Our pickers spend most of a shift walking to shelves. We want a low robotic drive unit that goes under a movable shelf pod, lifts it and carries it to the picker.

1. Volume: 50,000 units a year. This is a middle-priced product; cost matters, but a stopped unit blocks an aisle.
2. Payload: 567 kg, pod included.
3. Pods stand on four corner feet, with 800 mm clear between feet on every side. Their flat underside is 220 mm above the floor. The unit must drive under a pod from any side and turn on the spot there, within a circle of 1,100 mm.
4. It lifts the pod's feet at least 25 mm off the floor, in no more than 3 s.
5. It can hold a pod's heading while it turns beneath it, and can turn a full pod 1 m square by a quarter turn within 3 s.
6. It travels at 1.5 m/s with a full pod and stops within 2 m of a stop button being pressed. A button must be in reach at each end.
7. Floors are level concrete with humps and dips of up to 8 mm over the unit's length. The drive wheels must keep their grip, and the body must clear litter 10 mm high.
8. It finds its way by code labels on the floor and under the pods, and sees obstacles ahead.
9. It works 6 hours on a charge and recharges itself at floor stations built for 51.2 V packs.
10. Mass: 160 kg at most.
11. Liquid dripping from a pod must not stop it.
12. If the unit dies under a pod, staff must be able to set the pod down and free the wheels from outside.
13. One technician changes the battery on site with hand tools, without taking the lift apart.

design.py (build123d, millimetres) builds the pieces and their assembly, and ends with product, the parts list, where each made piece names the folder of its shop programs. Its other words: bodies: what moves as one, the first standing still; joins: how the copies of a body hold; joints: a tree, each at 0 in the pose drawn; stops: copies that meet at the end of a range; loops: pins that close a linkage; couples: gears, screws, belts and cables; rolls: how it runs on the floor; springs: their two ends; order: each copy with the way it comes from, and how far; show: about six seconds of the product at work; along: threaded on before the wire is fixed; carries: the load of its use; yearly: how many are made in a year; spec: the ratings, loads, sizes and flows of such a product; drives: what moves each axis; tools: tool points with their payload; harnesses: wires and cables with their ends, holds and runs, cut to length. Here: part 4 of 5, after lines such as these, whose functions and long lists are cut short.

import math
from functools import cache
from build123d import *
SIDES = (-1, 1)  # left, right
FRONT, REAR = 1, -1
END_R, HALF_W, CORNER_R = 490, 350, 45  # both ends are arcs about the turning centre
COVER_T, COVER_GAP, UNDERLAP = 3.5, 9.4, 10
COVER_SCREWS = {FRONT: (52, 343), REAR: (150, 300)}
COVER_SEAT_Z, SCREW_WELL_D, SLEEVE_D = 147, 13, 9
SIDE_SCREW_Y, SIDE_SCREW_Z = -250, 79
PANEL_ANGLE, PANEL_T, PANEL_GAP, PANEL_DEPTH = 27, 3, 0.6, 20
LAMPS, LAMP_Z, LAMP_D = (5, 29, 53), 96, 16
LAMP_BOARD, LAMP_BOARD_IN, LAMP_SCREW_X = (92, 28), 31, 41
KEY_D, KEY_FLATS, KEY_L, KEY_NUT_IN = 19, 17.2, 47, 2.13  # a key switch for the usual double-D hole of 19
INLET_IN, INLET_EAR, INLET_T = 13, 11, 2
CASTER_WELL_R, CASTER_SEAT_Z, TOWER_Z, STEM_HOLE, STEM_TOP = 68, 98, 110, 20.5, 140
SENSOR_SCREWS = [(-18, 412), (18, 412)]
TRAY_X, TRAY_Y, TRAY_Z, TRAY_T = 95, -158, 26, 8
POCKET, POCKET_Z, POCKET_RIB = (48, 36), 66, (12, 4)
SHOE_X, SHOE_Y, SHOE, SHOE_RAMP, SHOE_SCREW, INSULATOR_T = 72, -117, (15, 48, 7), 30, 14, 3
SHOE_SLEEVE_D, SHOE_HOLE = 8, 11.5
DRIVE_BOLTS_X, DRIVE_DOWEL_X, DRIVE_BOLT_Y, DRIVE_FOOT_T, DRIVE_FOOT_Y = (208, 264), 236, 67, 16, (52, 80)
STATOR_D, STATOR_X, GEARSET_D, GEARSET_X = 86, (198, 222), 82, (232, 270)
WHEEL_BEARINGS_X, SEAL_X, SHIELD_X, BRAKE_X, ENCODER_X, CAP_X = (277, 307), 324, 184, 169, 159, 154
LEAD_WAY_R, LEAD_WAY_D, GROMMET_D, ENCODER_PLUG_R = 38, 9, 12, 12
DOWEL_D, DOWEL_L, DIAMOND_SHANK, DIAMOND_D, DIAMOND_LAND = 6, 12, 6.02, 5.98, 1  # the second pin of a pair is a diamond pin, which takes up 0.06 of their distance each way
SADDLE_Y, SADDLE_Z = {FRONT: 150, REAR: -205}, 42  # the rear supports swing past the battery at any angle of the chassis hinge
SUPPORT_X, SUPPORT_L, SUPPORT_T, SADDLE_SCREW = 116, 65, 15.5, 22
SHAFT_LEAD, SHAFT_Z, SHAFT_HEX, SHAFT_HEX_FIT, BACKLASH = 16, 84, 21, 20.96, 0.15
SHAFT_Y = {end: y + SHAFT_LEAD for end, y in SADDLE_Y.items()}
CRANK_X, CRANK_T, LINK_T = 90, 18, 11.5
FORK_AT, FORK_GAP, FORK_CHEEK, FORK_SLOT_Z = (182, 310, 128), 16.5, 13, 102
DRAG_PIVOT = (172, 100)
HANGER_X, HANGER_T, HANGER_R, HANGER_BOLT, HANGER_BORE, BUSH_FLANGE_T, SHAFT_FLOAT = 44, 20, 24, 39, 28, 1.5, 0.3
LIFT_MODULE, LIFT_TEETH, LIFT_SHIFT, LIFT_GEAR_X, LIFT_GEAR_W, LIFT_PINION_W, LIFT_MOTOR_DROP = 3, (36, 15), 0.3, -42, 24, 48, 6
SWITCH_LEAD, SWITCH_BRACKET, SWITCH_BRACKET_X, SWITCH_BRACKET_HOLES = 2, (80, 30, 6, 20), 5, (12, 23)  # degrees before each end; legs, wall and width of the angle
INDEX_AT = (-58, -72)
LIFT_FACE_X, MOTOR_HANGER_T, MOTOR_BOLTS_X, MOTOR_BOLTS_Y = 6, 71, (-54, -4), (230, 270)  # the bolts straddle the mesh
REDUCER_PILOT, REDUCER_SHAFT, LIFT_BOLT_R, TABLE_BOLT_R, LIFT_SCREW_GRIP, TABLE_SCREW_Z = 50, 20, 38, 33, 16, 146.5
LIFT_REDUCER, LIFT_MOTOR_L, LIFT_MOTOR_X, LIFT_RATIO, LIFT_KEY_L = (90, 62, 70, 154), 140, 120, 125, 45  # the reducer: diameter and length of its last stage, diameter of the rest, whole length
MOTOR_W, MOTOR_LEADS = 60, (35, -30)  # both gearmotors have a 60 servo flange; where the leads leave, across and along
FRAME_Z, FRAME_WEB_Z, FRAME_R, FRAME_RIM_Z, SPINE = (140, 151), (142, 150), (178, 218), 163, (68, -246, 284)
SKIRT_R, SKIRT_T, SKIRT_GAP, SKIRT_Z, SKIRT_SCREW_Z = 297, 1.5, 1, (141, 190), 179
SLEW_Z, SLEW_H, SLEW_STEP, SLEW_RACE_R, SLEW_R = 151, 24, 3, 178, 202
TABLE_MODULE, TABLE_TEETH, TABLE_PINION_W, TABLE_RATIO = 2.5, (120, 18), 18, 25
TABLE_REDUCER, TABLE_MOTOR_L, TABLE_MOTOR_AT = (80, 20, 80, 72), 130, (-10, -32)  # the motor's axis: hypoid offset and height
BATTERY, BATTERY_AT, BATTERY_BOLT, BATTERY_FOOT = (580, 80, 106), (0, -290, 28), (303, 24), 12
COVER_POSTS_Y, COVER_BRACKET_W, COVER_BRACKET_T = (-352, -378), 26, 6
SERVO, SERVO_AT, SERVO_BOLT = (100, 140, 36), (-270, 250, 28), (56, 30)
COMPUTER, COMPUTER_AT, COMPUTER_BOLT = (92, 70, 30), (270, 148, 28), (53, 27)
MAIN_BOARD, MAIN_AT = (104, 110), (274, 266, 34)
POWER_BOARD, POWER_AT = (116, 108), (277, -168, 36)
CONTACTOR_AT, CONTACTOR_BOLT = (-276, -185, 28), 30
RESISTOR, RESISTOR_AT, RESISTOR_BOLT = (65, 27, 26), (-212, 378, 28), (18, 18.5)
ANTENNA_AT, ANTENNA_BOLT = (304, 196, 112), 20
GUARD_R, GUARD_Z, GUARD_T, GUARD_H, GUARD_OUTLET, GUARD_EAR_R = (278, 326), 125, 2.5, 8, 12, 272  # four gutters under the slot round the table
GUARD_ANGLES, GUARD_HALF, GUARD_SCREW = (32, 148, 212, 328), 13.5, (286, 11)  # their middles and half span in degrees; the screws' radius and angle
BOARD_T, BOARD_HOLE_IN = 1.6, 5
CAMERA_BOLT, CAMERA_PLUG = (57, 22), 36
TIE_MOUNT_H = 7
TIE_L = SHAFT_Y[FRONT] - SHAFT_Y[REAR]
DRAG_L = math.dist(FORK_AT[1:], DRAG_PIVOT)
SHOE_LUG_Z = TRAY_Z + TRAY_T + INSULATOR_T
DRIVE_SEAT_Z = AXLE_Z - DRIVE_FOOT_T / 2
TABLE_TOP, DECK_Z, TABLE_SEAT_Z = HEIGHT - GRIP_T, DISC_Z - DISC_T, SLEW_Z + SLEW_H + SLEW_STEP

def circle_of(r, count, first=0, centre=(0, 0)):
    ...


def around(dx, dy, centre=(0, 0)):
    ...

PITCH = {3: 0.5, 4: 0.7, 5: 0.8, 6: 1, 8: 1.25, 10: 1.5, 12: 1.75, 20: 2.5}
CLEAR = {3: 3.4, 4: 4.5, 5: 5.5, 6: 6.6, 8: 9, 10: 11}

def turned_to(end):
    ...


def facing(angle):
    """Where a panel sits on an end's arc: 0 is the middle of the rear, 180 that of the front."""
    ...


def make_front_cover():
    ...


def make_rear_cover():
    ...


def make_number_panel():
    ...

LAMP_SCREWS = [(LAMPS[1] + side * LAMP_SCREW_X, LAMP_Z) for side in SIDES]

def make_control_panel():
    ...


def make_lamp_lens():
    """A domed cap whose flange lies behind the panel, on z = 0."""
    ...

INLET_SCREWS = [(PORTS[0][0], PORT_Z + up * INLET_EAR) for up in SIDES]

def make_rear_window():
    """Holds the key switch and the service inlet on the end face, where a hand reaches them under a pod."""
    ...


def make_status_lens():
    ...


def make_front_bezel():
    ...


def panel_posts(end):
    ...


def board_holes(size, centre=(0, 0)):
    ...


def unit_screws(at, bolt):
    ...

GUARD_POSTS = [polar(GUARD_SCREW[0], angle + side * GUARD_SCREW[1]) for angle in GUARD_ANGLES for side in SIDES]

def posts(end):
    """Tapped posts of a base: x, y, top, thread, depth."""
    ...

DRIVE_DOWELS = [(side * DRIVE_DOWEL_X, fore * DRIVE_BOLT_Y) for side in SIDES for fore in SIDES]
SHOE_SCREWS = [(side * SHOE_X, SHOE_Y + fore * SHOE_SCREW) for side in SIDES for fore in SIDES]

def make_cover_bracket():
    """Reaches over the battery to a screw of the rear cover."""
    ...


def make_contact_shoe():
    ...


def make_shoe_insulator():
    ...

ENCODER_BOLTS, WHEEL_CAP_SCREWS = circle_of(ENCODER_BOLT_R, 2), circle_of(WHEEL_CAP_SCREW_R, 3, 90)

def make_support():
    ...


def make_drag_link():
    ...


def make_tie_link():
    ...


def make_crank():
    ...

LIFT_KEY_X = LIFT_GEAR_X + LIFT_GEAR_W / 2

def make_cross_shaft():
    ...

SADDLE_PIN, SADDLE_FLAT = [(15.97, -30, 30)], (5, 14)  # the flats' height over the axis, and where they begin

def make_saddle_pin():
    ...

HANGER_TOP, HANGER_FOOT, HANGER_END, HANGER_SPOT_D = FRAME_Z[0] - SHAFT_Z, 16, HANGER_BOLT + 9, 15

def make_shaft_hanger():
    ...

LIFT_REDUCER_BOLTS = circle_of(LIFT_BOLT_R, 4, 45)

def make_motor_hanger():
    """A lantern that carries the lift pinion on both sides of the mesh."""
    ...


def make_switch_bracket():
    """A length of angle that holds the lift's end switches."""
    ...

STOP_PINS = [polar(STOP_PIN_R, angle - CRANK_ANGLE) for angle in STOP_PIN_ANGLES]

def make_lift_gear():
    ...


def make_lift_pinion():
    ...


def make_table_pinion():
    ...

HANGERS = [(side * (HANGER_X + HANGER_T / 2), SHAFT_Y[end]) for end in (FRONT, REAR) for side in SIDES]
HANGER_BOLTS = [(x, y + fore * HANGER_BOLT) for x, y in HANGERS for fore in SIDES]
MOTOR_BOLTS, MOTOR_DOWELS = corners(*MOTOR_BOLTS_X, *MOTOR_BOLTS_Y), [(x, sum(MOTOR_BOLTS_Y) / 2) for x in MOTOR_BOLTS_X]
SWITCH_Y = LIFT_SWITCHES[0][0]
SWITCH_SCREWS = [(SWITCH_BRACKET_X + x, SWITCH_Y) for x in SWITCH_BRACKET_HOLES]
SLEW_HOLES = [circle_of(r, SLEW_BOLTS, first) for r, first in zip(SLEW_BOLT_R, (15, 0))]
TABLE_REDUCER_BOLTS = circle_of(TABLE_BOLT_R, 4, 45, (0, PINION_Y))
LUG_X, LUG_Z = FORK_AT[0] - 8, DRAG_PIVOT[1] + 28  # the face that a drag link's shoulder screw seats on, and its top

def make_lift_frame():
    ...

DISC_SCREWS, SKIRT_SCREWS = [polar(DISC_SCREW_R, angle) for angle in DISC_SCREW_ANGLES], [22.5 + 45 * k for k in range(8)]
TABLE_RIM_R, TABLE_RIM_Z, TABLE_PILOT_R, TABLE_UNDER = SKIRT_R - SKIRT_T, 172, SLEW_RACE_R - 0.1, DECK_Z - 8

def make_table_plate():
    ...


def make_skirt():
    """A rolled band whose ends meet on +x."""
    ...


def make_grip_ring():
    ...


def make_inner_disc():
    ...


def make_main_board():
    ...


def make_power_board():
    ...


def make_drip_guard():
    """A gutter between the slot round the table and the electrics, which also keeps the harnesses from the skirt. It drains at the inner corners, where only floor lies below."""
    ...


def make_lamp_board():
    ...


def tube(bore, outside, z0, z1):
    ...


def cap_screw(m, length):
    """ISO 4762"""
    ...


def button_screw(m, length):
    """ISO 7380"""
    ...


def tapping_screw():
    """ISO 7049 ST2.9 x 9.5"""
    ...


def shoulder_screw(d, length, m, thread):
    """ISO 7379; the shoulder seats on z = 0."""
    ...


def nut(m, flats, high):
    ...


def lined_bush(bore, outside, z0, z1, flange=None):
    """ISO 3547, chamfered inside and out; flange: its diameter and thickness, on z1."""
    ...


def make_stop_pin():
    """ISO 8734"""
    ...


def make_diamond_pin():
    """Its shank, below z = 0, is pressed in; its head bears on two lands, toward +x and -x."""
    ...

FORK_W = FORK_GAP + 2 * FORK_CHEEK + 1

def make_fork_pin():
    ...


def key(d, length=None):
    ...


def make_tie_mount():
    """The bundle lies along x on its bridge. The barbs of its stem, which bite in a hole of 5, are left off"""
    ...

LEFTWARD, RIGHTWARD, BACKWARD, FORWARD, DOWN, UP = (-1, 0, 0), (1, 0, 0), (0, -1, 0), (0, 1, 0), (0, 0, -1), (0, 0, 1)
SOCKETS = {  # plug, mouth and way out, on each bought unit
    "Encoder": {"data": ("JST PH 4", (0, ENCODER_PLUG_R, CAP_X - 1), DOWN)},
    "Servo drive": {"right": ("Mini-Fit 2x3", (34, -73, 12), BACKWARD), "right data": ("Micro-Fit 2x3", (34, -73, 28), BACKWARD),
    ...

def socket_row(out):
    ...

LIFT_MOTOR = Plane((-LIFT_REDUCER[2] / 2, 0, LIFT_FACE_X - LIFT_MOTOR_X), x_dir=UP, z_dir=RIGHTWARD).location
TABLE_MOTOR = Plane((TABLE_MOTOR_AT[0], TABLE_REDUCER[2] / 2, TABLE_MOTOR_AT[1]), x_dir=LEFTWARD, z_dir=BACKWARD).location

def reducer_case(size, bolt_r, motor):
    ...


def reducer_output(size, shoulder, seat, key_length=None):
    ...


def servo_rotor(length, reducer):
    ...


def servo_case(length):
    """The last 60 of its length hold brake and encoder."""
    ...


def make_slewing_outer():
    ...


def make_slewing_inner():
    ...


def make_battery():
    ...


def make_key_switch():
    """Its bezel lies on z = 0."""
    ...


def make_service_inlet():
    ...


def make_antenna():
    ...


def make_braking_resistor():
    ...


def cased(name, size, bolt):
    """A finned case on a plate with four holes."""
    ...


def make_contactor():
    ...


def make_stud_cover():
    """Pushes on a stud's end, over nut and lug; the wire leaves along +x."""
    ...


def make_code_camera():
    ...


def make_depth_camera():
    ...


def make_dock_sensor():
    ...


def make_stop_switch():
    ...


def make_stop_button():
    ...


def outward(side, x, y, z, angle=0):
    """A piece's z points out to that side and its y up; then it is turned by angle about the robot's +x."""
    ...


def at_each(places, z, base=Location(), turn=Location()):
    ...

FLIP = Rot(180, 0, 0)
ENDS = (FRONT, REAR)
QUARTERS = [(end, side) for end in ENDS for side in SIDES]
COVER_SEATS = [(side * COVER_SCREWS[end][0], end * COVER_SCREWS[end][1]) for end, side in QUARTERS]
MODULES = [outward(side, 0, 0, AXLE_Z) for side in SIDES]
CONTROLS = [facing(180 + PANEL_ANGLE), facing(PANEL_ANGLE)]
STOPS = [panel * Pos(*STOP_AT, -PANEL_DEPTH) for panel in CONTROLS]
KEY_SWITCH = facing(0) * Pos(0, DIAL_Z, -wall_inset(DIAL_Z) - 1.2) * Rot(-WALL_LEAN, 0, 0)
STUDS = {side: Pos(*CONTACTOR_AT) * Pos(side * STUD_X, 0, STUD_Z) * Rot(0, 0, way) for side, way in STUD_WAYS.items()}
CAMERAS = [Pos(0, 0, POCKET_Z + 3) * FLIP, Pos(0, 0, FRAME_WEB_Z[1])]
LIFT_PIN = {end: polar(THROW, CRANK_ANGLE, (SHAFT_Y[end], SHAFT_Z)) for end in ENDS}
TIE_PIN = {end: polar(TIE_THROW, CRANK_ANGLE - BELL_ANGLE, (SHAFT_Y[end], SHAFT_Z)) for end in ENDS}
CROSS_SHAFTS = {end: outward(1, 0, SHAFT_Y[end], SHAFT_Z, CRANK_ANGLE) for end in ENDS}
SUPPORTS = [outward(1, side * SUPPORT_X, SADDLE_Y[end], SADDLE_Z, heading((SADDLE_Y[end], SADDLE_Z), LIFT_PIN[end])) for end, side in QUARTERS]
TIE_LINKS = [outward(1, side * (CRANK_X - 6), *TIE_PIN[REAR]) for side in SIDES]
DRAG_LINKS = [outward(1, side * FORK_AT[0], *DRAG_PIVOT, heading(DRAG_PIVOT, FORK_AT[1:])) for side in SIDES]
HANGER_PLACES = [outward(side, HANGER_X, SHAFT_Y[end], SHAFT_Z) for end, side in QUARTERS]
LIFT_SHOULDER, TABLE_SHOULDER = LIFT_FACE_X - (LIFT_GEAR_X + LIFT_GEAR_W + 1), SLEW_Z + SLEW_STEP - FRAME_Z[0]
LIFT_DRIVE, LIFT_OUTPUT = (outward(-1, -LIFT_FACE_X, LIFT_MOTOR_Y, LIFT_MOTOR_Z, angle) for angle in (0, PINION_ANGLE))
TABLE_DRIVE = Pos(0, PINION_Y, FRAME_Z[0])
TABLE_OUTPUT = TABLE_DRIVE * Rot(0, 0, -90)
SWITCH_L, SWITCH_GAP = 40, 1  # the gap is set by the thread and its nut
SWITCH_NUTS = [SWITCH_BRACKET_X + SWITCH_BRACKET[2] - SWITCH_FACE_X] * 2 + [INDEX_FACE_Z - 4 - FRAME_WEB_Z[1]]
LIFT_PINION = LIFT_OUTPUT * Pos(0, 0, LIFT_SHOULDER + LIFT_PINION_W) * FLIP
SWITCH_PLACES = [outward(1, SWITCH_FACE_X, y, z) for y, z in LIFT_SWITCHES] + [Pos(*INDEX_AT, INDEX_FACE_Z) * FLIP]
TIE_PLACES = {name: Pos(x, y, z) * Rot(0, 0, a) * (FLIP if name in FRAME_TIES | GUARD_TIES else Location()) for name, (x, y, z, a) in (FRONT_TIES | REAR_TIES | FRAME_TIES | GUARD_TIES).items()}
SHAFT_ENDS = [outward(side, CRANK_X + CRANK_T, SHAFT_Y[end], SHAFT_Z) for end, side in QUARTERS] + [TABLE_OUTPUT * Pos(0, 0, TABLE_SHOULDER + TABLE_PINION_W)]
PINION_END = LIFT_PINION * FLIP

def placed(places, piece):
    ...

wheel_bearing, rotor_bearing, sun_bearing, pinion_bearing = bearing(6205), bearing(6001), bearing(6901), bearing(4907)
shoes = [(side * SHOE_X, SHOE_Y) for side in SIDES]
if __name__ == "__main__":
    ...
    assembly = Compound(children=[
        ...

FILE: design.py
        *placed(at_each(DRIVE_DOWELS[::2], DRIVE_SEAT_Z - DOWEL_L / 2), tube(0, DOWEL_D, 0, DOWEL_L)),  # Drive dowel
        *placed(at_each(DRIVE_DOWELS[1::2], DRIVE_SEAT_Z) + at_each(MOTOR_DOWELS[1:], FRAME_Z[0], turn=Rot(0, 0, 90) * FLIP), make_diamond_pin()),  # Diamond pin
        *placed([Pos(side * x, fore * DRIVE_BOLT_Y, DRIVE_SEAT_Z + DRIVE_FOOT_T) for side in SIDES for x in DRIVE_BOLTS_X for fore in SIDES], cap_screw(10, 35)),  # Drive bolt
        *placed(SUPPORTS, make_support()),  # Support
        *placed([link * Pos(x, 0) for link in SUPPORTS for x in (0, SUPPORT_L)], lined_bush(16.02, 18.04, -7.5, 7.5)),  # Support bush
        *placed([outward(1, side * SUPPORT_X, SADDLE_Y[end], SADDLE_Z) for end, side in QUARTERS], make_saddle_pin()),  # Saddle pin
        *placed([Pos(side * SUPPORT_X + s * SADDLE_SCREW, SADDLE_Y[end], SADDLE_Z + SADDLE_FLAT[0]) for end, side in QUARTERS for s in SIDES], cap_screw(6, 25)),  # Saddle screw
        Location() * make_lift_frame(),  # Lift frame-1
        *placed(HANGER_PLACES, make_shaft_hanger()),  # Shaft hanger
        *placed(at_each(HANGERS + MOTOR_DOWELS[:1], FRAME_Z[0] - DOWEL_L / 2), tube(0, DOWEL_D, 0, DOWEL_L)),  # Hanger dowel
        *placed(at_each(HANGER_BOLTS, FRAME_Z[0] - HANGER_FOOT, turn=FLIP) + at_each(MOTOR_BOLTS, FRAME_WEB_Z[1]), cap_screw(8, 25)),  # Hanger bolt
        *placed([hanger * FLIP for hanger in HANGER_PLACES], lined_bush(25.03, HANGER_BORE + 0.04, -HANGER_T, 0, (35, BUSH_FLANGE_T))),  # Shaft bush
        *placed(CROSS_SHAFTS.values(), make_cross_shaft()),  # Cross shaft
        *placed([CROSS_SHAFTS[end] * Pos(0, 0, side * (CRANK_X + CRANK_T / 2)) for end, side in QUARTERS], make_crank()),  # Crank
        *placed(SHAFT_ENDS, tube(8.4, 24, 0, 2)),  # End washer
        PINION_END * tube(8.4, 40, 0, 2),  # Pinion washer-1
        *placed([place * Pos(0, 0, 2) for place in SHAFT_ENDS + [PINION_END]], button_screw(8, 16)),  # End screw
        *placed([outward(side, CRANK_X + CRANK_T, *LIFT_PIN[end]) for end, side in QUARTERS], shoulder_screw(16, 16, 12, 18)),  # Crank pin
        *placed(TIE_LINKS, make_tie_link()),  # Tie link
        *placed([link * Pos(x, 0) for link in TIE_LINKS for x in (0, TIE_L)], lined_bush(12.02, 14.04, -5, 5)),  # Tie bush
        *placed([outward(-side, -CRANK_X, *TIE_PIN[end]) for end, side in QUARTERS], shoulder_screw(12, 12, 10, 16)),  # Tie pin
        *placed(DRAG_LINKS, make_drag_link()),  # Drag link
        *placed([link * Pos(x, 0) for link in DRAG_LINKS for x in (0, DRAG_L)], lined_bush(16.02, 18.04, -7.5, 7.5)),  # Drag bush
        *placed([outward(side, LUG_X, *DRAG_PIVOT) for side in SIDES], shoulder_screw(16, 16, 12, 18)),  # Drag pin
        *placed([outward(side, FORK_AT[0] + FORK_W / 2, *FORK_AT[1:]) for side in SIDES], make_fork_pin()),  # Fork pin
        *placed([outward(side, FORK_AT[0] - FORK_W / 2 - 1.32, *FORK_AT[1:]) for side in SIDES], tube(12, 23, 0, 1.3)),  # Fork clip
        outward(-1, -LIFT_FACE_X, SHAFT_Y[FRONT], SHAFT_Z) * make_motor_hanger(),  # Motor hanger-1
        LIFT_DRIVE * reducer_case(LIFT_REDUCER, LIFT_BOLT_R, LIFT_MOTOR),  # Lift reducer-1
        LIFT_DRIVE * LIFT_MOTOR * servo_case(LIFT_MOTOR_L),  # Lift motor-1
        LIFT_DRIVE * LIFT_MOTOR * servo_rotor(LIFT_MOTOR_L, LIFT_REDUCER),  # Lift rotor-1
        LIFT_OUTPUT * reducer_output(LIFT_REDUCER, LIFT_SHOULDER, LIFT_PINION_W, LIFT_KEY_L),  # Lift output-1
        LIFT_PINION * make_lift_pinion(),  # Lift pinion-1
        LIFT_PINION * pinion_bearing[0],  # Pinion bearing inner-1
        LIFT_PINION * pinion_bearing[1],  # Pinion bearing outer-1
        *placed(at_each(STOP_PINS, LIFT_GEAR_X, CROSS_SHAFTS[FRONT]), make_stop_pin()),  # Stop pin
        Pos(SWITCH_BRACKET_X, SWITCH_Y, FRAME_Z[0]) * FLIP * make_switch_bracket(),  # Switch bracket-1
        *placed(at_each(SWITCH_SCREWS, FRAME_Z[0] - SWITCH_BRACKET[2], turn=FLIP), cap_screw(5, 16)),  # Switch bracket screw
        CROSS_SHAFTS[FRONT] * Pos(0, 0, LIFT_GEAR_X) * make_lift_gear(),  # Lift gear-1
        CROSS_SHAFTS[FRONT] * Pos(0, 0, LIFT_KEY_X) * key(30),  # Gear key-1
        TABLE_DRIVE * reducer_case(TABLE_REDUCER, TABLE_BOLT_R, TABLE_MOTOR),  # Table reducer-1
        TABLE_DRIVE * TABLE_MOTOR * servo_case(TABLE_MOTOR_L),  # Table motor-1
        TABLE_DRIVE * TABLE_MOTOR * servo_rotor(TABLE_MOTOR_L, TABLE_REDUCER),  # Table rotor-1
        TABLE_OUTPUT * reducer_output(TABLE_REDUCER, TABLE_SHOULDER, TABLE_PINION_W),  # Table output-1
        TABLE_OUTPUT * Pos(0, 0, TABLE_SHOULDER + TABLE_PINION_W) * FLIP * make_table_pinion(),  # Table pinion-1
        LIFT_OUTPUT * Pos(0, 0, LIFT_SHOULDER + LIFT_PINION_W / 2) * key(REDUCER_SHAFT, LIFT_KEY_L),  # Lift key-1
        TABLE_OUTPUT * Pos(0, 0, TABLE_SHOULDER + TABLE_PINION_W / 2) * key(REDUCER_SHAFT),  # Table key-1
        *placed(at_each(LIFT_REDUCER_BOLTS, LIFT_SCREW_GRIP, LIFT_DRIVE), cap_screw(6, 25)),  # Lift reducer screw
        *placed(at_each(TABLE_REDUCER_BOLTS, TABLE_SCREW_Z), button_screw(6, 16)),  # Table reducer screw
        Location() * make_slewing_outer(),  # Slewing outer ring-1
        Location() * make_slewing_inner(),  # Slewing gear ring-1
        *placed(at_each(SLEW_HOLES[1], SLEW_Z + SLEW_H - 9), cap_screw(8, 25)),  # Slewing bolt
        Location() * make_table_plate(),  # Table plate-1
        *placed(at_each(SLEW_HOLES[0], DECK_Z - 5), button_screw(8, 20)),  # Table bolt
        Pos(*INDEX_AT, TABLE_UNDER) * FLIP * cap_screw(6, 6),  # Index screw-1
        Location() * make_skirt(),  # Skirt-1
        *placed([Rot(0, 0, a) * outward(1, SKIRT_R, 0, SKIRT_SCREW_Z) for a in SKIRT_SCREWS], button_screw(4, 10)),  # Skirt screw
        Location() * make_grip_ring(),  # Grip ring-1
        Location() * make_inner_disc(),  # Inner disc-1
        *placed(at_each(DISC_SCREWS, DECK_Z), button_screw(5, 12)),  # Disc screw
        turned_to(FRONT) * make_front_cover(),  # Front cover-1
        turned_to(REAR) * make_rear_cover(),  # Rear cover-1
        *placed(at_each(COVER_SEATS, COVER_SEAT_Z), tube(CLEAR[6], SLEEVE_D + 0.08, 0, COVER_T)),  # Cover sleeve
        *placed(at_each(COVER_SEATS, COVER_SEAT_Z + COVER_T), button_screw(6, 12)),  # Cover screw
        *placed([outward(side, HALF_W - 1.8, SIDE_SCREW_Y, SIDE_SCREW_Z) for side in SIDES], button_screw(4, 10)),  # Side screw
        *placed([Pos(side * COVER_SCREWS[REAR][0], -COVER_SCREWS[REAR][1], COVER_SEAT_Z - COVER_BRACKET_T) * Rot(0, 0, -90) for side in SIDES], make_cover_bracket()),  # Cover bracket
        *placed([Pos(side * COVER_SCREWS[REAR][0], y, COVER_SEAT_Z) for side in SIDES for y in COVER_POSTS_Y], cap_screw(6, 16)),  # Cover bracket screw
        *placed([facing(180 - PANEL_ANGLE), facing(-PANEL_ANGLE)], make_number_panel()),  # Number panel
        *placed(CONTROLS, make_control_panel()),  # Control panel
        facing(180) * make_front_bezel(),  # Front bezel-1
        facing(0) * make_rear_window(),  # Rear window-1
        facing(0) * make_status_lens(),  # Status lens-1
        *placed([Pos(x, y, z + PANEL_T) for end in ENDS for x, y, z in panel_posts(end)], button_screw(4, 10)),  # Panel screw
        *placed([panel * Pos(x, LAMP_Z, -PANEL_DEPTH - PANEL_T) for panel in CONTROLS for x in LAMPS], make_lamp_lens()),  # Lamp lens
        *placed([panel * Pos(LAMPS[1], LAMP_Z, -LAMP_BOARD_IN - BOARD_T) for panel in CONTROLS], make_lamp_board()),  # Lamp board
        *placed([panel * Pos(x, y, -LAMP_BOARD_IN - BOARD_T) * FLIP for panel in CONTROLS for x, y in LAMP_SCREWS], tapping_screw()),  # Lamp board screw
        *placed(STOPS, make_stop_switch()),  # Stop switch
        *placed(STOPS, make_stop_button()),  # Stop button
        *placed([stop * Pos(0, 0, -PANEL_T - 4) for stop in STOPS], nut(16, 19, 4)),  # Stop nut
        facing(180) * make_depth_camera(),  # Depth camera-1
        facing(0) * make_dock_sensor(),  # Dock sensor-1
        *placed([Pos(x, end * y, TOWER_Z + 4) for end in ENDS for x, y in SENSOR_SCREWS], cap_screw(5, 12)),  # Sensor screw
        *placed(CAMERAS, make_code_camera()),  # Code camera
        *placed(CAMERAS, tube(22, 54, 13, 17)),  # Light diffuser
        *placed(at_each(around(*CAMERA_BOLT), POCKET_Z + 3) + at_each(around(*CAMERA_BOLT), FRAME_WEB_Z[1] + 3), cap_screw(4, 10)),  # Camera screw
        *placed(SWITCH_PLACES, tube(0, 8, 0, SWITCH_L)),  # Proximity switch
        *placed([switch * Pos(0, 0, z) for switch, z in zip(SWITCH_PLACES, SWITCH_NUTS)], nut(8, 13, 4)),  # Switch nut
        Pos(*BATTERY_AT) * make_battery(),  # Battery-1
        *placed(at_each(around(*BATTERY_BOLT), BATTERY_FOOT + 4, Pos(*BATTERY_AT)), cap_screw(6, 16)),  # Battery screw
        Pos(*SERVO_AT) * cased("Servo drive", SERVO, SERVO_BOLT),  # Servo drive-1
        Pos(*COMPUTER_AT) * cased("Computer", COMPUTER, COMPUTER_BOLT),  # Computer-1
        Pos(*CONTACTOR_AT) * make_contactor(),  # Contactor-1
        *placed(STUDS.values(), make_stud_cover()),  # Stud cover
        *placed([Pos(x, y, z + 3) for end in ENDS for x, y, z, m, _ in posts(end) if (z, m) == (SERVO_AT[2], 5)], cap_screw(5, 10)),  # Unit screw
        Pos(*MAIN_AT) * make_main_board(),  # Main board-1
        Pos(*POWER_AT) * make_power_board(),  # Power board-1
        *placed(at_each(board_holes(MAIN_BOARD), BOARD_T, Pos(*MAIN_AT)) + at_each(board_holes(POWER_BOARD), BOARD_T, Pos(*POWER_AT)), cap_screw(3, 8)),  # Board screw
        *placed([Pos(0, 0, GUARD_Z) * Rot(0, 0, angle) for angle in GUARD_ANGLES], make_drip_guard()),  # Drip guard
        *placed(at_each(GUARD_POSTS, GUARD_Z + GUARD_T), button_screw(4, 10)),  # Guard screw
        KEY_SWITCH * make_key_switch(),  # Key switch-1
        KEY_SWITCH * Pos(0, 0, -KEY_NUT_IN) * FLIP * nut(KEY_D, 22, 3),  # Key nut-1
        facing(0) * make_service_inlet(),  # Service inlet-1
        *placed(at_each(INLET_SCREWS, -INLET_IN - INLET_T, facing(0), FLIP), tapping_screw()),  # Inlet screw
        Pos(*ANTENNA_AT) * make_antenna(),  # Antenna-1
        Pos(*RESISTOR_AT) * make_braking_resistor(),  # Braking resistor-1
        *placed([Pos(x, y, z + 3) for x, y, z in unit_screws(ANTENNA_AT, ANTENNA_BOLT)] + at_each(around(*RESISTOR_BOLT), 3, Pos(*RESISTOR_AT)), cap_screw(4, 10)),  # Foot screw
        *placed(at_each(shoes, TRAY_Z - INSULATOR_T - SHOE[2] / 2), make_contact_shoe()),  # Contact shoe
        *placed(at_each(shoes, TRAY_Z - INSULATOR_T) + at_each(shoes, SHOE_LUG_Z, turn=FLIP), make_shoe_insulator()),  # Shoe insulator
        *placed(at_each(SHOE_SCREWS, TRAY_Z - INSULATOR_T), tube(5.3, SHOE_SLEEVE_D, 0, TRAY_T + 2 * INSULATOR_T)),  # Shoe sleeve
        *placed(at_each(SHOE_SCREWS, SHOE_LUG_Z), cap_screw(5, 20)),  # Shoe screw
        *placed(TIE_PLACES.values(), make_tie_mount()),  # Tie mount
    ])


# ---------------------------------------------------------------- wiring
# Rails
#   PACK 51.2 V 30 A, 50 A for 3 s: battery to the power board. BUS: behind its 35 A fuse F1, to the contactor. DRIVES: behind the contactor, to the servo drive.
#     Wheels and table together draw 25 A at their rated torque and full speed, the wheels 46 A at their peak. The lift (13 A) runs only at standstill.
#     The fuse is the weakest link: its holder bears 50 A, the XT90 plugs 45 and the wire 51.
#     If the battery opens while the motors brake, the drive's chopper holds the bus at 62 V with 1.7 kW in the braking resistor. A suppressor guards the 75 V converters.
#   GND: the motors' current returns by the heavy black wires alone. The drive's control port and the battery's CAN are isolated, on fused returns of their own, DRIVE_0V and PACK_0V.
#   SERVICE 48 V 5 A: the inlet in the rear window, through a fuse and a diode to PACK. With a dead battery it frees the brakes, sets a pod down and raises the empty lift.
#   CHARGE 58 V 20 A: contact shoes to the battery's switched charge port.
#   +12V 3 A: the power board's converter to the main board, and on to computer, the drive's control port, dock sensor, switches, lamps and coils. +3V3 0.5 A: on the main board.
#   +24V 1.6 A: the power board's second converter. BRAKES: behind its relay K1, the only feed of all four brakes. RELEASE: from BRAKES through K2, to the wheel brakes alone.
#   5 V 0.4 A for the encoders: made in the servo drive.
# Stops
#   Two chains run through both buttons and end as RUN_A and RUN_B. When RUN_A falls the drive brakes with the motors at 1.3 m/s2, whatever the pod weighs: 1.3 s and 1.1 m from full speed.
#   Each chain also holds a relay on the main board, which drops 1.5 s later (stop category 1): A takes COIL_HI from the contactor and from K1, B takes ENABLE and with it STO.
#   The key has three poles. The first closes the battery's relay at Run and Tow; at Off the key comes out and all the battery's terminals are dead.
#   The second passes ENABLE to STO at Run only. The third passes RUN_B to TOW, the coil of K2, at Tow only. So Tow takes the torque off, and either button sets the brakes at once.
# Loads
#   Wheel motors, brakes and encoders: servo drive axes left and right, harnesses Left wheel and Right wheel.
#   Table motor, brake, encoder and index switch: servo drive axis table, harness Table motor.
#   Lift motor, brake and encoder: servo drive axis lift, harness Lift motor. Lift switches: main board J5 and J8, harness Lift signals.
#   Stop buttons: main board J2 and J3, harnesses Rear and Front. Key: main board J9 and the battery, harness Rear.
#   Cameras and antenna: computer, harnesses Cameras, Lift signals and Antenna. Dock sensor and battery management: CAN on main board J7, harness Rear. There is no fan.

def spot(place, at=(0, 0, 0)):
    return [round(v, 3) for v in (place * Pos(*at)).position]


def direction(place, way):
    return [round(v, 5) for v in (place * Pos(*way)).position - place.position]


def tie_mounts(names):
    return [f"Tie mount-{list(TIE_PLACES).index(name) + 1}" for name in names]


def ties(bundle, *names, over=0, **more):
    """Cable ties round a bundle of this diameter; over: the thickness of one that lies under it."""
    return {name: {"tie": mount, "at": spot(TIE_PLACES[name], (0, 0, TIE_MOUNT_H + over + bundle / 2)), "along": direction(TIE_PLACES[name], RIGHTWARD), **more} for name, mount in zip(names, tie_mounts(names))}


def wire_end(copy, place, by, at, out, row=None, **more):
    return {"on": copy, "by": by, "at": spot(place, at), "out": direction(place, out), "row": direction(place, row or socket_row(out)), **more}


UNITS = {"Servo drive-1": Pos(*SERVO_AT), "Computer-1": Pos(*COMPUTER_AT), "Battery-1": Pos(*BATTERY_AT), "Contactor-1": Pos(*CONTACTOR_AT), "Depth camera-1": facing(180), "Dock sensor-1": facing(0),
         "Encoder-1": MODULES[0], "Encoder-2": MODULES[1], "Code camera-1": CAMERAS[0], "Code camera-2": CAMERAS[1], "Key switch-1": KEY_SWITCH, "Antenna-1": Pos(*ANTENNA_AT),
         "Service inlet-1": facing(0), "Stop switch-1": STOPS[0], "Stop switch-2": STOPS[1]}


def plug(copy, socket, **more):
    return wire_end(copy, UNITS[copy], *SOCKETS[copy[:-2]][socket], **more)


def header(board, ref, **more):
    return {"board": board, "ref": ref, **more}


def wires(a, b, size, nets, first=1, second=1):
    """Pin after pin from end a to end b; nets are (name, colour, amps)."""
    return [[net, f"{a}.{first + k}", f"{b}.{second + k}", f"{size} {colour}", amps] for k, (net, colour, amps) in enumerate(nets)]


def cable(kind, d, a, b, nets, second=1):
    return {"kind": kind, "d": d, "from": a, "to": b, "cores": [[net, str(1 + k), str(second + k), colour, 0.1] for k, (net, colour) in enumerate(nets)]}


def motor_wires(axis, motor, brake, brake_pin, amps, brake_amps=0.3):
    name = axis.upper()
    return (wires(motor, axis, "AWG16 silicone", [(f"{name}_{phase}", colour, amps) for phase, colour in zip("UVW", ("red", "white", "black"))])
            + wires(brake, axis, "AWG24 flex", [(f"{name}_BRAKE+", "yellow", brake_amps), (f"{name}_BRAKE-", "blue", brake_amps)], brake_pin, 4))


def encoder_cable(axis):
    nets = [(f"{axis.upper()}_{net}", colour) for net, colour in [("5V", "red"), ("0V", "black"), ("DATA+", "green"), ("DATA-", "yellow")]]
    return cable("4x0.14 screened robot cable", 4.4, f"{axis} encoder", f"{axis} data", nets)


def switch_cable(a, b, nets, second=1):
    return cable("3x0.14 robot cable", 3.2, a, b, list(zip(nets, ("brown", "blue", "black"))), second)


def coax(a, b):
    return {"kind": "coax", "d": 2.5, "from": a, "to": b, "amps": 0.3}


def switch_lead(k):
    return wire_end(f"Proximity switch-{k}", SWITCH_PLACES[k - 1], "lead", (0, 0, SWITCH_L), UP)


def drive_plugs(axis, **more):
    return {name: plug("Servo drive-1", name, keyed="coding ribs", **more) for name in (axis, f"{axis} data")}


def panel_ends(k):
    return {"lamps": header(f"Lamp board-{k}", "J1"), "stop": plug(f"Stop switch-{k}", "contacts")}


def panel_wires(chains):
    return (wires("panel", "lamps", "AWG24 flex", [("+12V", "red", 0.05), ("LAMP1", "white", 0.02), ("LAMP2", "grey", 0.02), ("LAMP3", "violet", 0.02)])
            + wires("panel", "stop", "AWG24 flex", [(net, colour, 0.25) for net, colour in zip(chains, ("orange", "orange", "yellow", "yellow"))], 5))


def stud(side):
    return wire_end("Contactor-1", STUDS[side], "ring M5", (0, 0, 0), RIGHTWARD, UP)


def motor_leads(axis, place, at, out):
    return {f"{axis} {name}": wire_end(f"{axis.title()} motor-1", place, "lead", (at[0], y, at[1]), out, FORWARD) for name, y in [("motor", -5), ("encoder", 6)]}


def wheel_harness(k, hand, trunk, tail):
    """Made up with its plugs on the bench, where the module is tested. trunk: ties and lengths from the knuckle to the fan; tail: the length from there to the drive."""
    module = MODULES[k - 1]
    plugs = drive_plugs(hand, after="Unit screw-1")
    plugs[hand]["fitted_in_place"] = True  # once the leads are through the cap's grommet
    return {"name": f"{hand.title()} wheel", "after": f"Motor cap screw-{4 * k}",
            "ends": {**plugs, "stator": wire_end(f"Wheel stator-{k}", module, "lead", (0, LEAD_WAY_R, STATOR_X[0] - 5), DOWN),
                     "brake": wire_end(f"Brake magnet-{k}", module, "lead", (7, LEAD_WAY_R - 4.5, SHIELD_X - 3), (0, 0.6, -0.8)), f"{hand} encoder": plug(f"Encoder-{k}", "data")},
            "holds": {**ties(8.4, *trunk[::2], after="Unit screw-1"), "grommet": {"by": f"Grommet-{k}", "at": spot(module, (0, LEAD_WAY_R, CAP_X + 1)), "along": RIGHTWARD},
                      "leads": {"at": spot(module, (0, LEAD_WAY_R, CAP_X + 11)), "along": RIGHTWARD}},
            "runs": [{"via": ["stator", 28.5, "leads"], "cover": "sleeve"}, ["brake", 19, "leads"], {"via": ["leads", 10, "grommet", 78, trunk[0]], "cover": "sleeve"}, [f"{hand} encoder", 67, trunk[0]], {"via": trunk, "cover": "ties"},
                     [trunk[-1], tail, hand], [trunk[-1], tail, f"{hand} data"]],
            "wires": motor_wires(hand, "stator", "brake", 1, 8, 0.5), "cables": [encoder_cable(hand)]}


HEAVY, CAN = "AWG10 silicone", [("CANH", "yellow", 0.05), ("CANL", "green", 0.05)]

HARNESSES = [
    {"name": "Charge", "after": "Shoe screw-1",
     "ends": {"battery": plug("Battery-1", "charge", exit=DOWN, after="Battery screw-1"),
              **{name: wire_end(f"Shoe screw-{k}", Location(), "ring M5", (*SHOE_SCREWS[k - 1], SHOE_LUG_Z), (-0.8 * side, -0.6, 0), UP) for name, k, side in [("minus", 1, -1), ("plus", 3, 1)]}},
     "holds": ties(8, "charge 1", "charge 2", "charge 3", after="Hinge set screw-1"),
     "runs": [["battery", 120, "charge 3", 91, [-118, -238, 55], "charge 2", 84, "charge 1"], ["charge 1", 115, "minus"], ["charge 1", 115, "plus"]],
     "wires": [["CHARGE-", "minus.1", "battery.1", "AWG12 silicone black", 20], ["CHARGE+", "plus.1", "battery.2", "AWG12 silicone red", 20]]},
    {"name": "Battery lead", "after": "Battery screw-1",
     "ends": {"battery": plug("Battery-1", "main", keyed="labels"), "board": header("Power board-1", "J1", keyed="opposite gender to J2")},
     "runs": [["battery", 80, "board"]],
     "wires": wires("battery", "board", HEAVY, [("GND", "black", 27), ("PACK", "red", 27)])},
    {"name": "Drive supply", "after": "Foot screw-1",
     "ends": {"board": header("Power board-1", "J2"), "feed": header("Power board-1", "J4"), "coil": plug("Contactor-1", "coil"),
              "line": stud(-1), "load": stud(1), "drive": plug("Servo drive-1", "supply"), "brakes": plug("Servo drive-1", "brakes")},
     "holds": {**ties(10.4, "cross 1", "cross 2", "cross 3", "cross 4", "back left", "over left"), **ties(10.4, "gutter rear left", "gutter front left", after="Guard screw-1")},
     "runs": [["board", 150, [212, -226, 88], "cross 1"], ["feed", 118, [196, -226, 60], "cross 1"], {"via": ["cross 1", 101, "cross 2", 105, "cross 3", 117, "cross 4"], "cover": "ties"},
              ["cross 4", 140, "line"], ["cross 4", 120, "coil"], ["cross 4", 150, [-228, -210, 72], "gutter rear left"], ["load", 66, "gutter rear left"],
              {"via": ["gutter rear left", 50, "back left", 206, [-252, -5, 134], "over left", 60, "gutter front left"], "cover": "braid"},
              ["gutter front left", 110, [-244, 200, 108], "drive"], ["gutter front left", 125, [-230, 200, 102], "brakes"]],
     "wires": [["GND", "board.1", "drive.1", f"{HEAVY} black", 26], ["BUS", "board.2", "line.1", f"{HEAVY} red", 25], ["DRIVES", "load.1", "drive.2", f"{HEAVY} red", 25],
               *wires("feed", "coil", "AWG22", [("COIL_HI", "orange", 0.25), ("COIL_LO", "blue", 0.25)]), *wires("feed", "brakes", "AWG22 flex", [("BRAKES", "yellow", 1.6), ("RELEASE", "violet", 1)], 3)]},
    {"name": "Braking resistor", "after": "Foot screw-1",
     "ends": {"resistor": wire_end("Braking resistor-1", Pos(*RESISTOR_AT), "lead", (-RESISTOR[0] / 2, 0, RESISTOR[2] / 2), LEFTWARD), "drive": plug("Servo drive-1", "resistor")},
     "runs": [["resistor", 70, "drive"]],
     "wires": wires("resistor", "drive", "AWG16 silicone", [("DUMP+", "white", 2), ("DUMP-", "white", 2)])},
    wheel_harness(1, "left", ["knuckle left", 98, "fan left"], 158),
    wheel_harness(2, "right", ["knuckle right", 95, "trunk right", 110, "trunk left", 127, "fan right"], 88),
    {"name": "Table motor", "after": "Fork clip-2",
     "ends": {**drive_plugs("table"), "index switch": switch_lead(3), **motor_leads("table", TABLE_DRIVE * TABLE_MOTOR, MOTOR_LEADS, DOWN)},
     "holds": {**ties(9.4, "trunk table", "fan table"), "loop": {"at": spot(TABLE_DRIVE * TABLE_MOTOR, (MOTOR_LEADS[0] + 3, 4, MOTOR_LEADS[1] - 34)), "along": FORWARD}},
     "runs": [["table motor", 36, "loop"], ["table encoder", 34.5, "loop"], ["index switch", 65, "loop"], {"via": ["loop", 255, [-40, 60, 138], [5, 94, 106], [-24, 60, 78], "trunk table"], "cover": "braid"},
              {"via": ["trunk table", 125, "fan table"], "cover": "ties"}, ["fan table", 122, "table"], ["fan table", 122, "table data"]],
     "wires": motor_wires("table", "table motor", "table motor", 4, 7),
     "cables": [encoder_cable("table"), switch_cable("index switch", "table data", ("INDEX_24V", "INDEX_0V", "INDEX"), 5)]},
    {"name": "Lift motor", "after": "Fork clip-2",
     "ends": {**drive_plugs("lift"), **motor_leads("lift", LIFT_DRIVE * LIFT_MOTOR, (MOTOR_LEADS[0] + 5, MOTOR_LEADS[1] + 6), RIGHTWARD)},
     "holds": {**ties(8.8, "lift loop"), "loop": {"at": spot(LIFT_DRIVE * LIFT_MOTOR, (MOTOR_LEADS[0] + 37, 0, MOTOR_LEADS[1] + 4)), "along": LEFTWARD}},
     "runs": [["lift motor", 33, "loop"], ["lift encoder", 33, "loop"], {"via": ["loop", 195, [-34, 316, 80], "lift loop"], "cover": "braid"}, ["lift loop", 112, "lift"], ["lift loop", 125, "lift data"]],
     "wires": motor_wires("lift", "lift motor", "lift motor", 4, 8), "cables": [encoder_cable("lift")]},
    {"name": "Lift signals", "after": "Switch nut-3",
     "ends": {"video": plug("Code camera-2", "video", exit=BACKWARD), "down switch": switch_lead(1), "up switch": switch_lead(2), "upper": plug("Computer-1", "upper", keyed="coloured boots", after="Fork clip-2"),
              **{name: header("Main board-1", ref, keyed="coloured housings", after="Fork clip-2") for name, ref in [("down", "J5"), ("up", "J8")]}},
     "holds": {**ties(5.4, "lift ends"), **ties(6.2, "upper camera"), **ties(6.2, "floor camera", "signal in", "signal out", over=2.5, after="Fork clip-2"), **ties(5.4, "switches", after="Fork clip-2")},
     "runs": [["down switch", 105, "lift ends"], ["up switch", 90, "lift ends"], ["lift ends", 113, [52, 0, 130], "upper camera"],
              ["video", 35, "upper camera", 200, [44, -72, 106], [54, 0, 86], "floor camera", 76, "signal in", 60, "signal out", 75, "upper"],
              ["signal out", 148, [186, 186, 66], "switches"], ["switches", 110, "down"], ["switches", 145, "up"]],
     "cables": [coax("video", "upper"), *[switch_cable(f"{name} switch", name, ("+12V", "GND", name.upper())) for name in ("down", "up")]]},
    {"name": "Cameras", "after": "Unit screw-1",
     "ends": {**{name: plug("Computer-1", name, keyed="coloured boots") for name in ("floor", "depth")},
              "depth video": plug("Depth camera-1", "video", after="Sensor screw-1"), "floor video": plug("Code camera-1", "video", exit=FORWARD)},
     "holds": ties(2.5, "nose 2", "fork", "bay", "floor camera", "signal in", "signal out"),
     "runs": [["floor video", 60, "floor camera", 76, "signal in", 60, "signal out", 68, "floor"], ["depth video", 130, "nose 2", 90, "fork", 134, [214, 300, 56], "bay", 80, "depth"]],
     "cables": [coax(f"{name} video", name) for name in ("floor", "depth")]},
    {"name": "Antenna", "after": "Foot screw-1",
     "ends": {"antenna": plug("Antenna-1", "feed"), "radio": plug("Computer-1", "radio", keyed="reverse polarity")},
     "runs": [["antenna", 65, "radio"]], "cables": [coax("antenna", "radio")]},
    {"name": "Front", "after": "Sensor screw-1",
     "ends": {"panel": header("Main board-1", "J3"), "control": header("Main board-1", "J4", keyed="red housing"), **panel_ends(1), "drive": plug("Servo drive-1", "control")},
     "holds": {**ties(8, "nose 1", "nose 3", "nose 4", "nose 5", "nose 6"), **ties(8, "nose 2", over=2.5)},
     "runs": [["panel", 110, "nose 1"], ["control", 100, "nose 1"], {"via": ["nose 1", 68, "nose 2", 99, "nose 3", 77, "nose 4", 85, "nose 5", 131, "nose 6"], "cover": "tape"},
              ["nose 6", 75, "lamps"], ["nose 6", 105, "stop"], ["nose 6", 140, "drive"]],
     "wires": panel_wires(("+12V", "STOP_A", "+12V", "STOP_B"))
              + wires("control", "drive", "AWG24", [("+12V", "red", 0.2), ("DRIVE_0V", "black", 0.2), *CAN, ("STO", "orange", 0.02), ("READY", "white", 0.02), ("RUN_A", "brown", 0.02)])},
    {"name": "Computer link", "after": "Board screw-1",
     "ends": {"board": header("Main board-1", "J6"), "computer": plug("Computer-1", "link")},
     "runs": [{"via": ["board", 95, "computer"], "cover": "twisted"}],
     "wires": wires("board", "computer", "AWG22", [("+12V", "red", 1.7), ("GND", "black", 1.7), ("TX", "white", 0.01), ("RX", "grey", 0.01)])},
    {"name": "Rear", "after": "Sensor screw-1",
     "ends": {"link": header("Main board-1", "J1"), "panel": header("Main board-1", "J2"), "bus": header("Main board-1", "J7"), "modes": header("Main board-1", "J9"),
              "power": header("Power board-1", "J3"), "service": header("Power board-1", "J5"), **panel_ends(2),
              "battery": plug("Battery-1", "data"), "dock": plug("Dock sensor-1", "bus"), "key": plug("Key switch-1", "contacts"), "inlet": plug("Service inlet-1", "inside")},
     "holds": {**ties(9, "gutter front right", "gutter rear right", after="Guard screw-1"), **ties(9, "over right", "back right"),
               **ties(8.4, "flank 1", "flank 2", "tail right"), **ties(6.6, "tail middle", "tail left")},
     "runs": [*[[end, length, "gutter front right"] for end, length in [("link", 120), ("panel", 130), ("bus", 125), ("modes", 135)]],
              {"via": ["gutter front right", 60, "over right", 206, [252, -5, 134], "back right", 49, "gutter rear right"], "cover": "braid"},
              ["gutter rear right", 88, "power"], {"via": ["gutter rear right", 100, "battery"], "cover": "twisted"},
              {"via": ["gutter rear right", 140, [290, -184, 106], "flank 1", 99, "flank 2", 59, "tail right"], "cover": "tape"}, ["flank 1", 90, "service"],
              ["tail right", 85, "lamps"], ["tail right", 60, "stop"], {"via": ["tail right", 185, [176, -394, 130], "tail middle", 80, "tail left"], "cover": "twisted"},
              {"via": ["tail left", 75, "dock"], "cover": "twisted"}, ["tail left", 75, "key"], ["tail left", 95, "inlet"]],
     "wires": [*wires("link", "power", "AWG22 flex", [("+12V", "red", 2.6), ("GND", "black", 2.6), ("COIL_HI", "orange", 0.3), ("COIL_LO", "blue", 0.25), ("TOW", "violet", 0.02)]),
               *panel_wires(("STOP_A", "RUN_A", "STOP_B", "RUN_B")), *wires("bus", "dock", "AWG24 flex", [("+12V", "red", 0.2), ("GND", "black", 0.2), *CAN]),
               *wires("bus", "battery", "AWG24 flex", [("PACK_0V", "black", 0.05), *CAN], 5), *wires("key", "battery", "AWG24 flex", [("KEY_OUT", "orange", 0.1), ("KEY_IN", "white", 0.1)], 1, 4),
               *wires("modes", "key", "AWG24 flex", [("ENABLE", "brown", 0.02), ("STO", "orange", 0.02), ("RUN_B", "yellow", 0.02), ("TOW", "violet", 0.02)], 2, 3),
               *wires("service", "inlet", "AWG18 silicone", [("GND", "black", 5), ("SERVICE", "red", 5)])]}]


# ---------------------------------------------------------------- product

def copies(name, first, last=None):
    return [f"{name}-{k}" for k in range(first, (last or first) + 1)]


def share(k, *names):
    """The copies that belong to the k-th of several like groups; (name, n) where each has n of them."""
    pairs = [name if isinstance(name, tuple) else (name, 1) for name in names]
    return [copy for name, n in pairs for copy in copies(name, (k - 1) * n + 1, k * n)]


def made(material, finish, *names, **more):
    return {name: {"folder": name.lower().replace(" ", "_"), "material": material, "finish": finish, **more} for name in names}


def standard(size, *names, **more):
    return {name: {"bought": size, **more} for name in names}


def bought(what, finish, grams, material="steel", **more):
    return {"bought": what, "finish": finish, "material": material, "grams": grams, **more}


def threads(d, places, z0, z1, male=False, pitch=None):
    return [{"male": male, "d": d, "pitch": pitch or PITCH[d], "from": [x, y, z0], "to": [x, y, z1]} for x, y in places]


def put(what, way=UP, travel=200):
    return {"put": [what] if isinstance(what, str) else what, "from": list(way), "travel": travel}


def group(name, first, *steps):
    return {"group": name, "steps": [{"put": [first] if isinstance(first, str) else first}, *steps]}


def hinge(name, on, at, axis=RIGHTWARD, **more):
    return {"name": name, "type": "hinge", "on": on, "moves": more.pop("moves", name), "at": list(at), "axis": list(axis), **more}


ORANGE, BLACK, CAST, AXIS = "#ee7418 plastic", "#141214 plastic", "cast aluminium", [(0, 0)]
CASTER = "twin-wheel swivel castor 75 mm, polyurethane, stem M20, 300 kg"
WHEEL_MOTOR = "frameless brushless servo motor 86 x 24, 48 V 450 W, 1.35 N m, 3300 rpm"
GEAR_SET = "two-stage planetary reducer set 82 mm, 15:1, 45 N m"
BRAKE, ENCODER = "spring-applied stopping brake 84 mm, 24 V 12 W, 2.5 N m, 5000 rpm, 1500 J a stop", "magnetic kit encoder 36 mm, 17 bit, RS-485, 5 V"
LIFT_GEARMOTOR = "right-angle servo gearmotor IP65, 48 V 500 W, 1.4 N m, 3500 rpm, with brake, encoder and bevel-planetary reducer 125:1 for 160 N m rated, 250 N m peak and 5 kN radial"
TABLE_GEARMOTOR = "right-angle servo gearmotor IP65, 48 V 400 W, 1.0 N m, with brake, encoder and hypoid reducer 25:1"
SLEWING_RING = "sealed four-point slewing ring bearing 404 x 27, 120 inner teeth of module 2.5"
NEEDLE_BEARING = "sealed needle roller bearing NA 4907 C3, 35 x 55 x 20"  # of larger clearance, as both its rings are pressed
STOP, CODE_CAMERA = "latching emergency stop button 16 mm, 2 NC, 30 V 3 A", "code camera with LED ring light, powered over coax, 12 V 3 W"
PIECES = {
    **made("aluminium A356", CAST, "Front base", "Rear base", "Drive housing", "Table plate", "Shaft hanger", "Motor hanger"),
    **made("aluminium A380", CAST, "End shield", "Bearing plate", "Motor cap"),
    **made("aluminium 6063-T6", "aluminium", "Switch bracket"),
    **made("cast iron", "black paint", "Ballast"),
    **made("ductile iron", "dark grey paint", "Lift frame"),
    **made("ductile iron", "zinc steel", "Wheel hub"),
    **made("structural steel S355", "zinc steel", "Spring bracket", "Cover bracket"),
    **made("spring steel", "blackened steel", "Spring"),
    **made("cold-heading steel C10C", "zinc steel", "Spring seat"),
    **made("alloy steel 42CrMo4", "steel", "Wheel shaft", "Rotor shaft", "Cross shaft", "Saddle pin", "Hinge pin", "Table pinion"),
    **made("case-hardening steel 16MnCr5", "steel", "Lift gear", "Lift pinion"),
    **made("steel C45", "blackened steel", "Support", "Drag link", "Tie link", "Crank"),
    **made("stainless steel 304", "stainless steel", "Skirt"),
    **made("copper", "nickel", "Contact shoe"),
    **made("PA6-GF30 V0", BLACK, "Shoe insulator"),
    **made("PC V0", BLACK, "Drip guard", "Fender"),
    **made("TPU", "black rubber", "Tyre"),
    **made("rubber NBR", "#4b4b4e plastic", "Grip ring"),
    **made("PC-ABS", "#77787c plastic", "Inner disc"),
    **made("PC-ABS", ORANGE, "Front cover", "Rear cover"),
    **made("PC-ABS", BLACK, "Wheel cap"),
    **made("PC", BLACK, "Number panel", "Control panel", "Front bezel", "Rear window"),
    **made("PC", "white plastic", "Lamp lens", "Status lens"),
    **made("FR4", "green plastic", "Main board", "Power board", "Lamp board"),
    # Screws in metal, set and shoulder screws too, come with a threadlocking patch, which their size names leave out
    **standard("ISO4762 M3x8", "Board screw"), **standard("ISO4762 M3x12", "Encoder screw"), **standard("ISO4762 M4x25", "Brake screw"), **standard("ISO4762 M4x10", "Camera screw", "Foot screw"),
    **standard("ISO4762 M5x16", "Switch bracket screw"),
    **standard("ISO4762 M5x10", "Unit screw"), **standard("ISO4762 M5x12", "Sensor screw"), **standard("ISO4762 M5x20", "Motor cap screw", "Shoe screw"), **standard("ISO4762 M5x45", "Gear set screw"),
    **standard("ISO4762 M6x6", "Index screw"), **standard("ISO4762 M6x16", "Battery screw", "Cover bracket screw"), **standard("ISO4762 M6x25", "Saddle screw", "Lift reducer screw", "Preload screw"),
    **standard("ISO4762 M8x25", "Ballast bolt", "Hanger bolt", "Slewing bolt"), **standard("ISO4762 M10x35", "Drive bolt"),
    **standard("ISO7380 M4x10", "Skirt screw", "Panel screw", "Guard screw", "Fender screw"), **standard("ISO7380 M6x16", "Table reducer screw"), **standard("ISO7380 M8x16", "End screw"),
    **standard("ISO7380 M8x20", "Bracket screw", "Table bolt"),
    **standard("ISO7380 M4x10", "Side screw", finish="blackened steel"), **standard("ISO7380 M5x12", "Disc screw", finish="blackened steel"),
    **standard("ISO7380 M6x12", "Cover screw", finish="blackened steel"), **standard("ISO7380 M8x16", "Hub screw", finish="blackened steel"),
    **standard("ISO10642 M4x10", "Wheel cap screw", finish="blackened steel"), **standard("TAPPING 2.9x9.5", "Lamp board screw", "Inlet screw"), **standard("ISO4026 M8x30", "Hinge set screw"),
    **standard("ISO4032 M6", "Preload nut"), **standard("ISO4035 M8x1", "Switch nut"), **standard("ISO7040 M20", "Caster nut"), **standard("ISO7089 M20", "Caster washer"),
    **standard("ISO2338 6x12", "Drive dowel", "Hanger dowel"), **standard("FOOT 16x3", "Buffer"),
    **standard("DIN6799 12", "Fork clip"),  # drawn as a closed ring
    **standard("BEARING 6205", "Wheel bearing inner", "Wheel bearing outer"), **standard("BEARING 6001", "Rotor bearing inner", "Rotor bearing outer"),
    **standard("BEARING 6901", "Sun bearing inner", "Sun bearing outer"),
    "Pinion bearing inner": bought(NEEDLE_BEARING, "steel", 62), "Pinion bearing outer": bought(NEEDLE_BEARING, "steel", 108), "Pinion washer": bought("mudguard washer 8.4 x 40 x 2, zinc plated", "zinc steel", 19),
    "Shaft bush": bought("flanged PTFE-lined bush 25 x 28 x 21.5", "bronze", 24, "bronze"), "Stop pin": bought("hardened dowel pin ISO 8734 12 x 40", "steel", 35),
    "Hub washer": bought("hardened washer 8.4 x 25 x 3, 45 HRC", "blackened steel", 10), "End washer": bought("large washer ISO 7093 M8, zinc plated", "zinc steel", 6),
    "Diamond pin": bought("hardened diamond locating pin 6 x 12, shank p6, head f7", "steel", 2),
    "Shoe sleeve": bought("brass spacer 5.3 x 8 x 14", "brass", 3, "brass"),
    "Hinge bush": bought("flanged PTFE-lined bush 16 x 18 x 12", "bronze", 7, "bronze"),
    "Support bush": bought("PTFE-lined bush 16 x 18 x 15", "bronze", 6, "bronze"), "Drag bush": bought("PTFE-lined bush 16 x 18 x 15", "bronze", 6, "bronze"),
    "Cover sleeve": bought("knurled compression limiter 6.6 x 9 x 3.5", "brass", 1, "brass"),  # drawn plain
    "Tie bush": bought("PTFE-lined bush 12 x 14 x 10", "bronze", 3, "bronze"),
    **{name: bought("shoulder screw ISO 7379 16 x 16, M12", "blackened steel", 74, threads=threads(12, AXIS, 0, -18, True)) for name in ("Crank pin", "Drag pin")},
    "Tie pin": bought("shoulder screw ISO 7379 12 x 12, M10", "blackened steel", 36, threads=threads(10, AXIS, 0, -16, True)),
    "Fork pin": bought("hardened clevis pin 16 x 48 with groove", "zinc steel", 88),
    **{name: bought("parallel key DIN 6885 A 6 x 6 x 16", "steel", 4) for name in ("Wheel key", "Table key")},
    "Lift key": bought("parallel key DIN 6885 A 6 x 6 x 45", "steel", 12), "Gear key": bought("parallel key DIN 6885 A 8 x 7 x 22", "steel", 9),
    "Lip seal": bought("shaft seal DIN 3760 35 x 47 x 7", "black rubber", 11, "rubber NBR"), "Grommet": bought("grommet 12 x 6.5", "black rubber", 1, "rubber"),
    "Tie mount": bought("push-in cable tie mount for a hole of 5", "white plastic", 1, "PA6"), "Data plate": bought("self-adhesive rating plate 50 x 18, black anodised", "black paint", 1, "aluminium"),
    "Caster stem": bought(CASTER, "zinc steel", 330, threads=threads(20, AXIS, STEM_TOP, CASTER_SEAT_Z + 6, True)), "Caster fork": bought(CASTER, "zinc steel", 520), "Caster wheel": bought(CASTER, "dark grey plastic", 340),
    "Wheel stator": bought(WHEEL_MOTOR, "copper", 720), "Wheel rotor": bought(WHEEL_MOTOR, "blackened steel", 350),
    "Ring gear case": bought(GEAR_SET, "steel", 1150), "Planet carrier": bought(GEAR_SET, "steel", 170), "Sun gear": bought(GEAR_SET, "steel", 45),
    "Brake magnet": bought(BRAKE, "blackened steel", 760, threads=threads(3, ENCODER_BOLTS, BRAKE_X, BRAKE_X + 7)), "Brake disc": bought(BRAKE, "steel", 70),
    "Encoder": bought(ENCODER, BLACK, 14, "PBT-GF30"), "Encoder disc": bought(ENCODER, "steel", 1.5),
    "Lift reducer": bought(LIFT_GEARMOTOR, "steel", 3400, threads=threads(6, LIFT_REDUCER_BOLTS, 0, -14)), "Lift motor": bought(LIFT_GEARMOTOR, "black paint", 1550), "Lift rotor": bought(LIFT_GEARMOTOR, "steel", 480),
    "Lift output": bought(LIFT_GEARMOTOR, "steel", 1700, threads=threads(8, AXIS, LIFT_SHOULDER + LIFT_PINION_W - 0.5, LIFT_SHOULDER + LIFT_PINION_W - 19.5)),
    "Table reducer": bought(TABLE_GEARMOTOR, "steel", 1600, threads=threads(6, circle_of(TABLE_BOLT_R, 4, 45), 0, -14)), "Table motor": bought(TABLE_GEARMOTOR, "black paint", 1350), "Table rotor": bought(TABLE_GEARMOTOR, "steel", 420),
    "Table output": bought(TABLE_GEARMOTOR, "steel", 780, threads=threads(8, AXIS, TABLE_SHOULDER + TABLE_PINION_W - 0.5, TABLE_SHOULDER + TABLE_PINION_W - 19.5)),
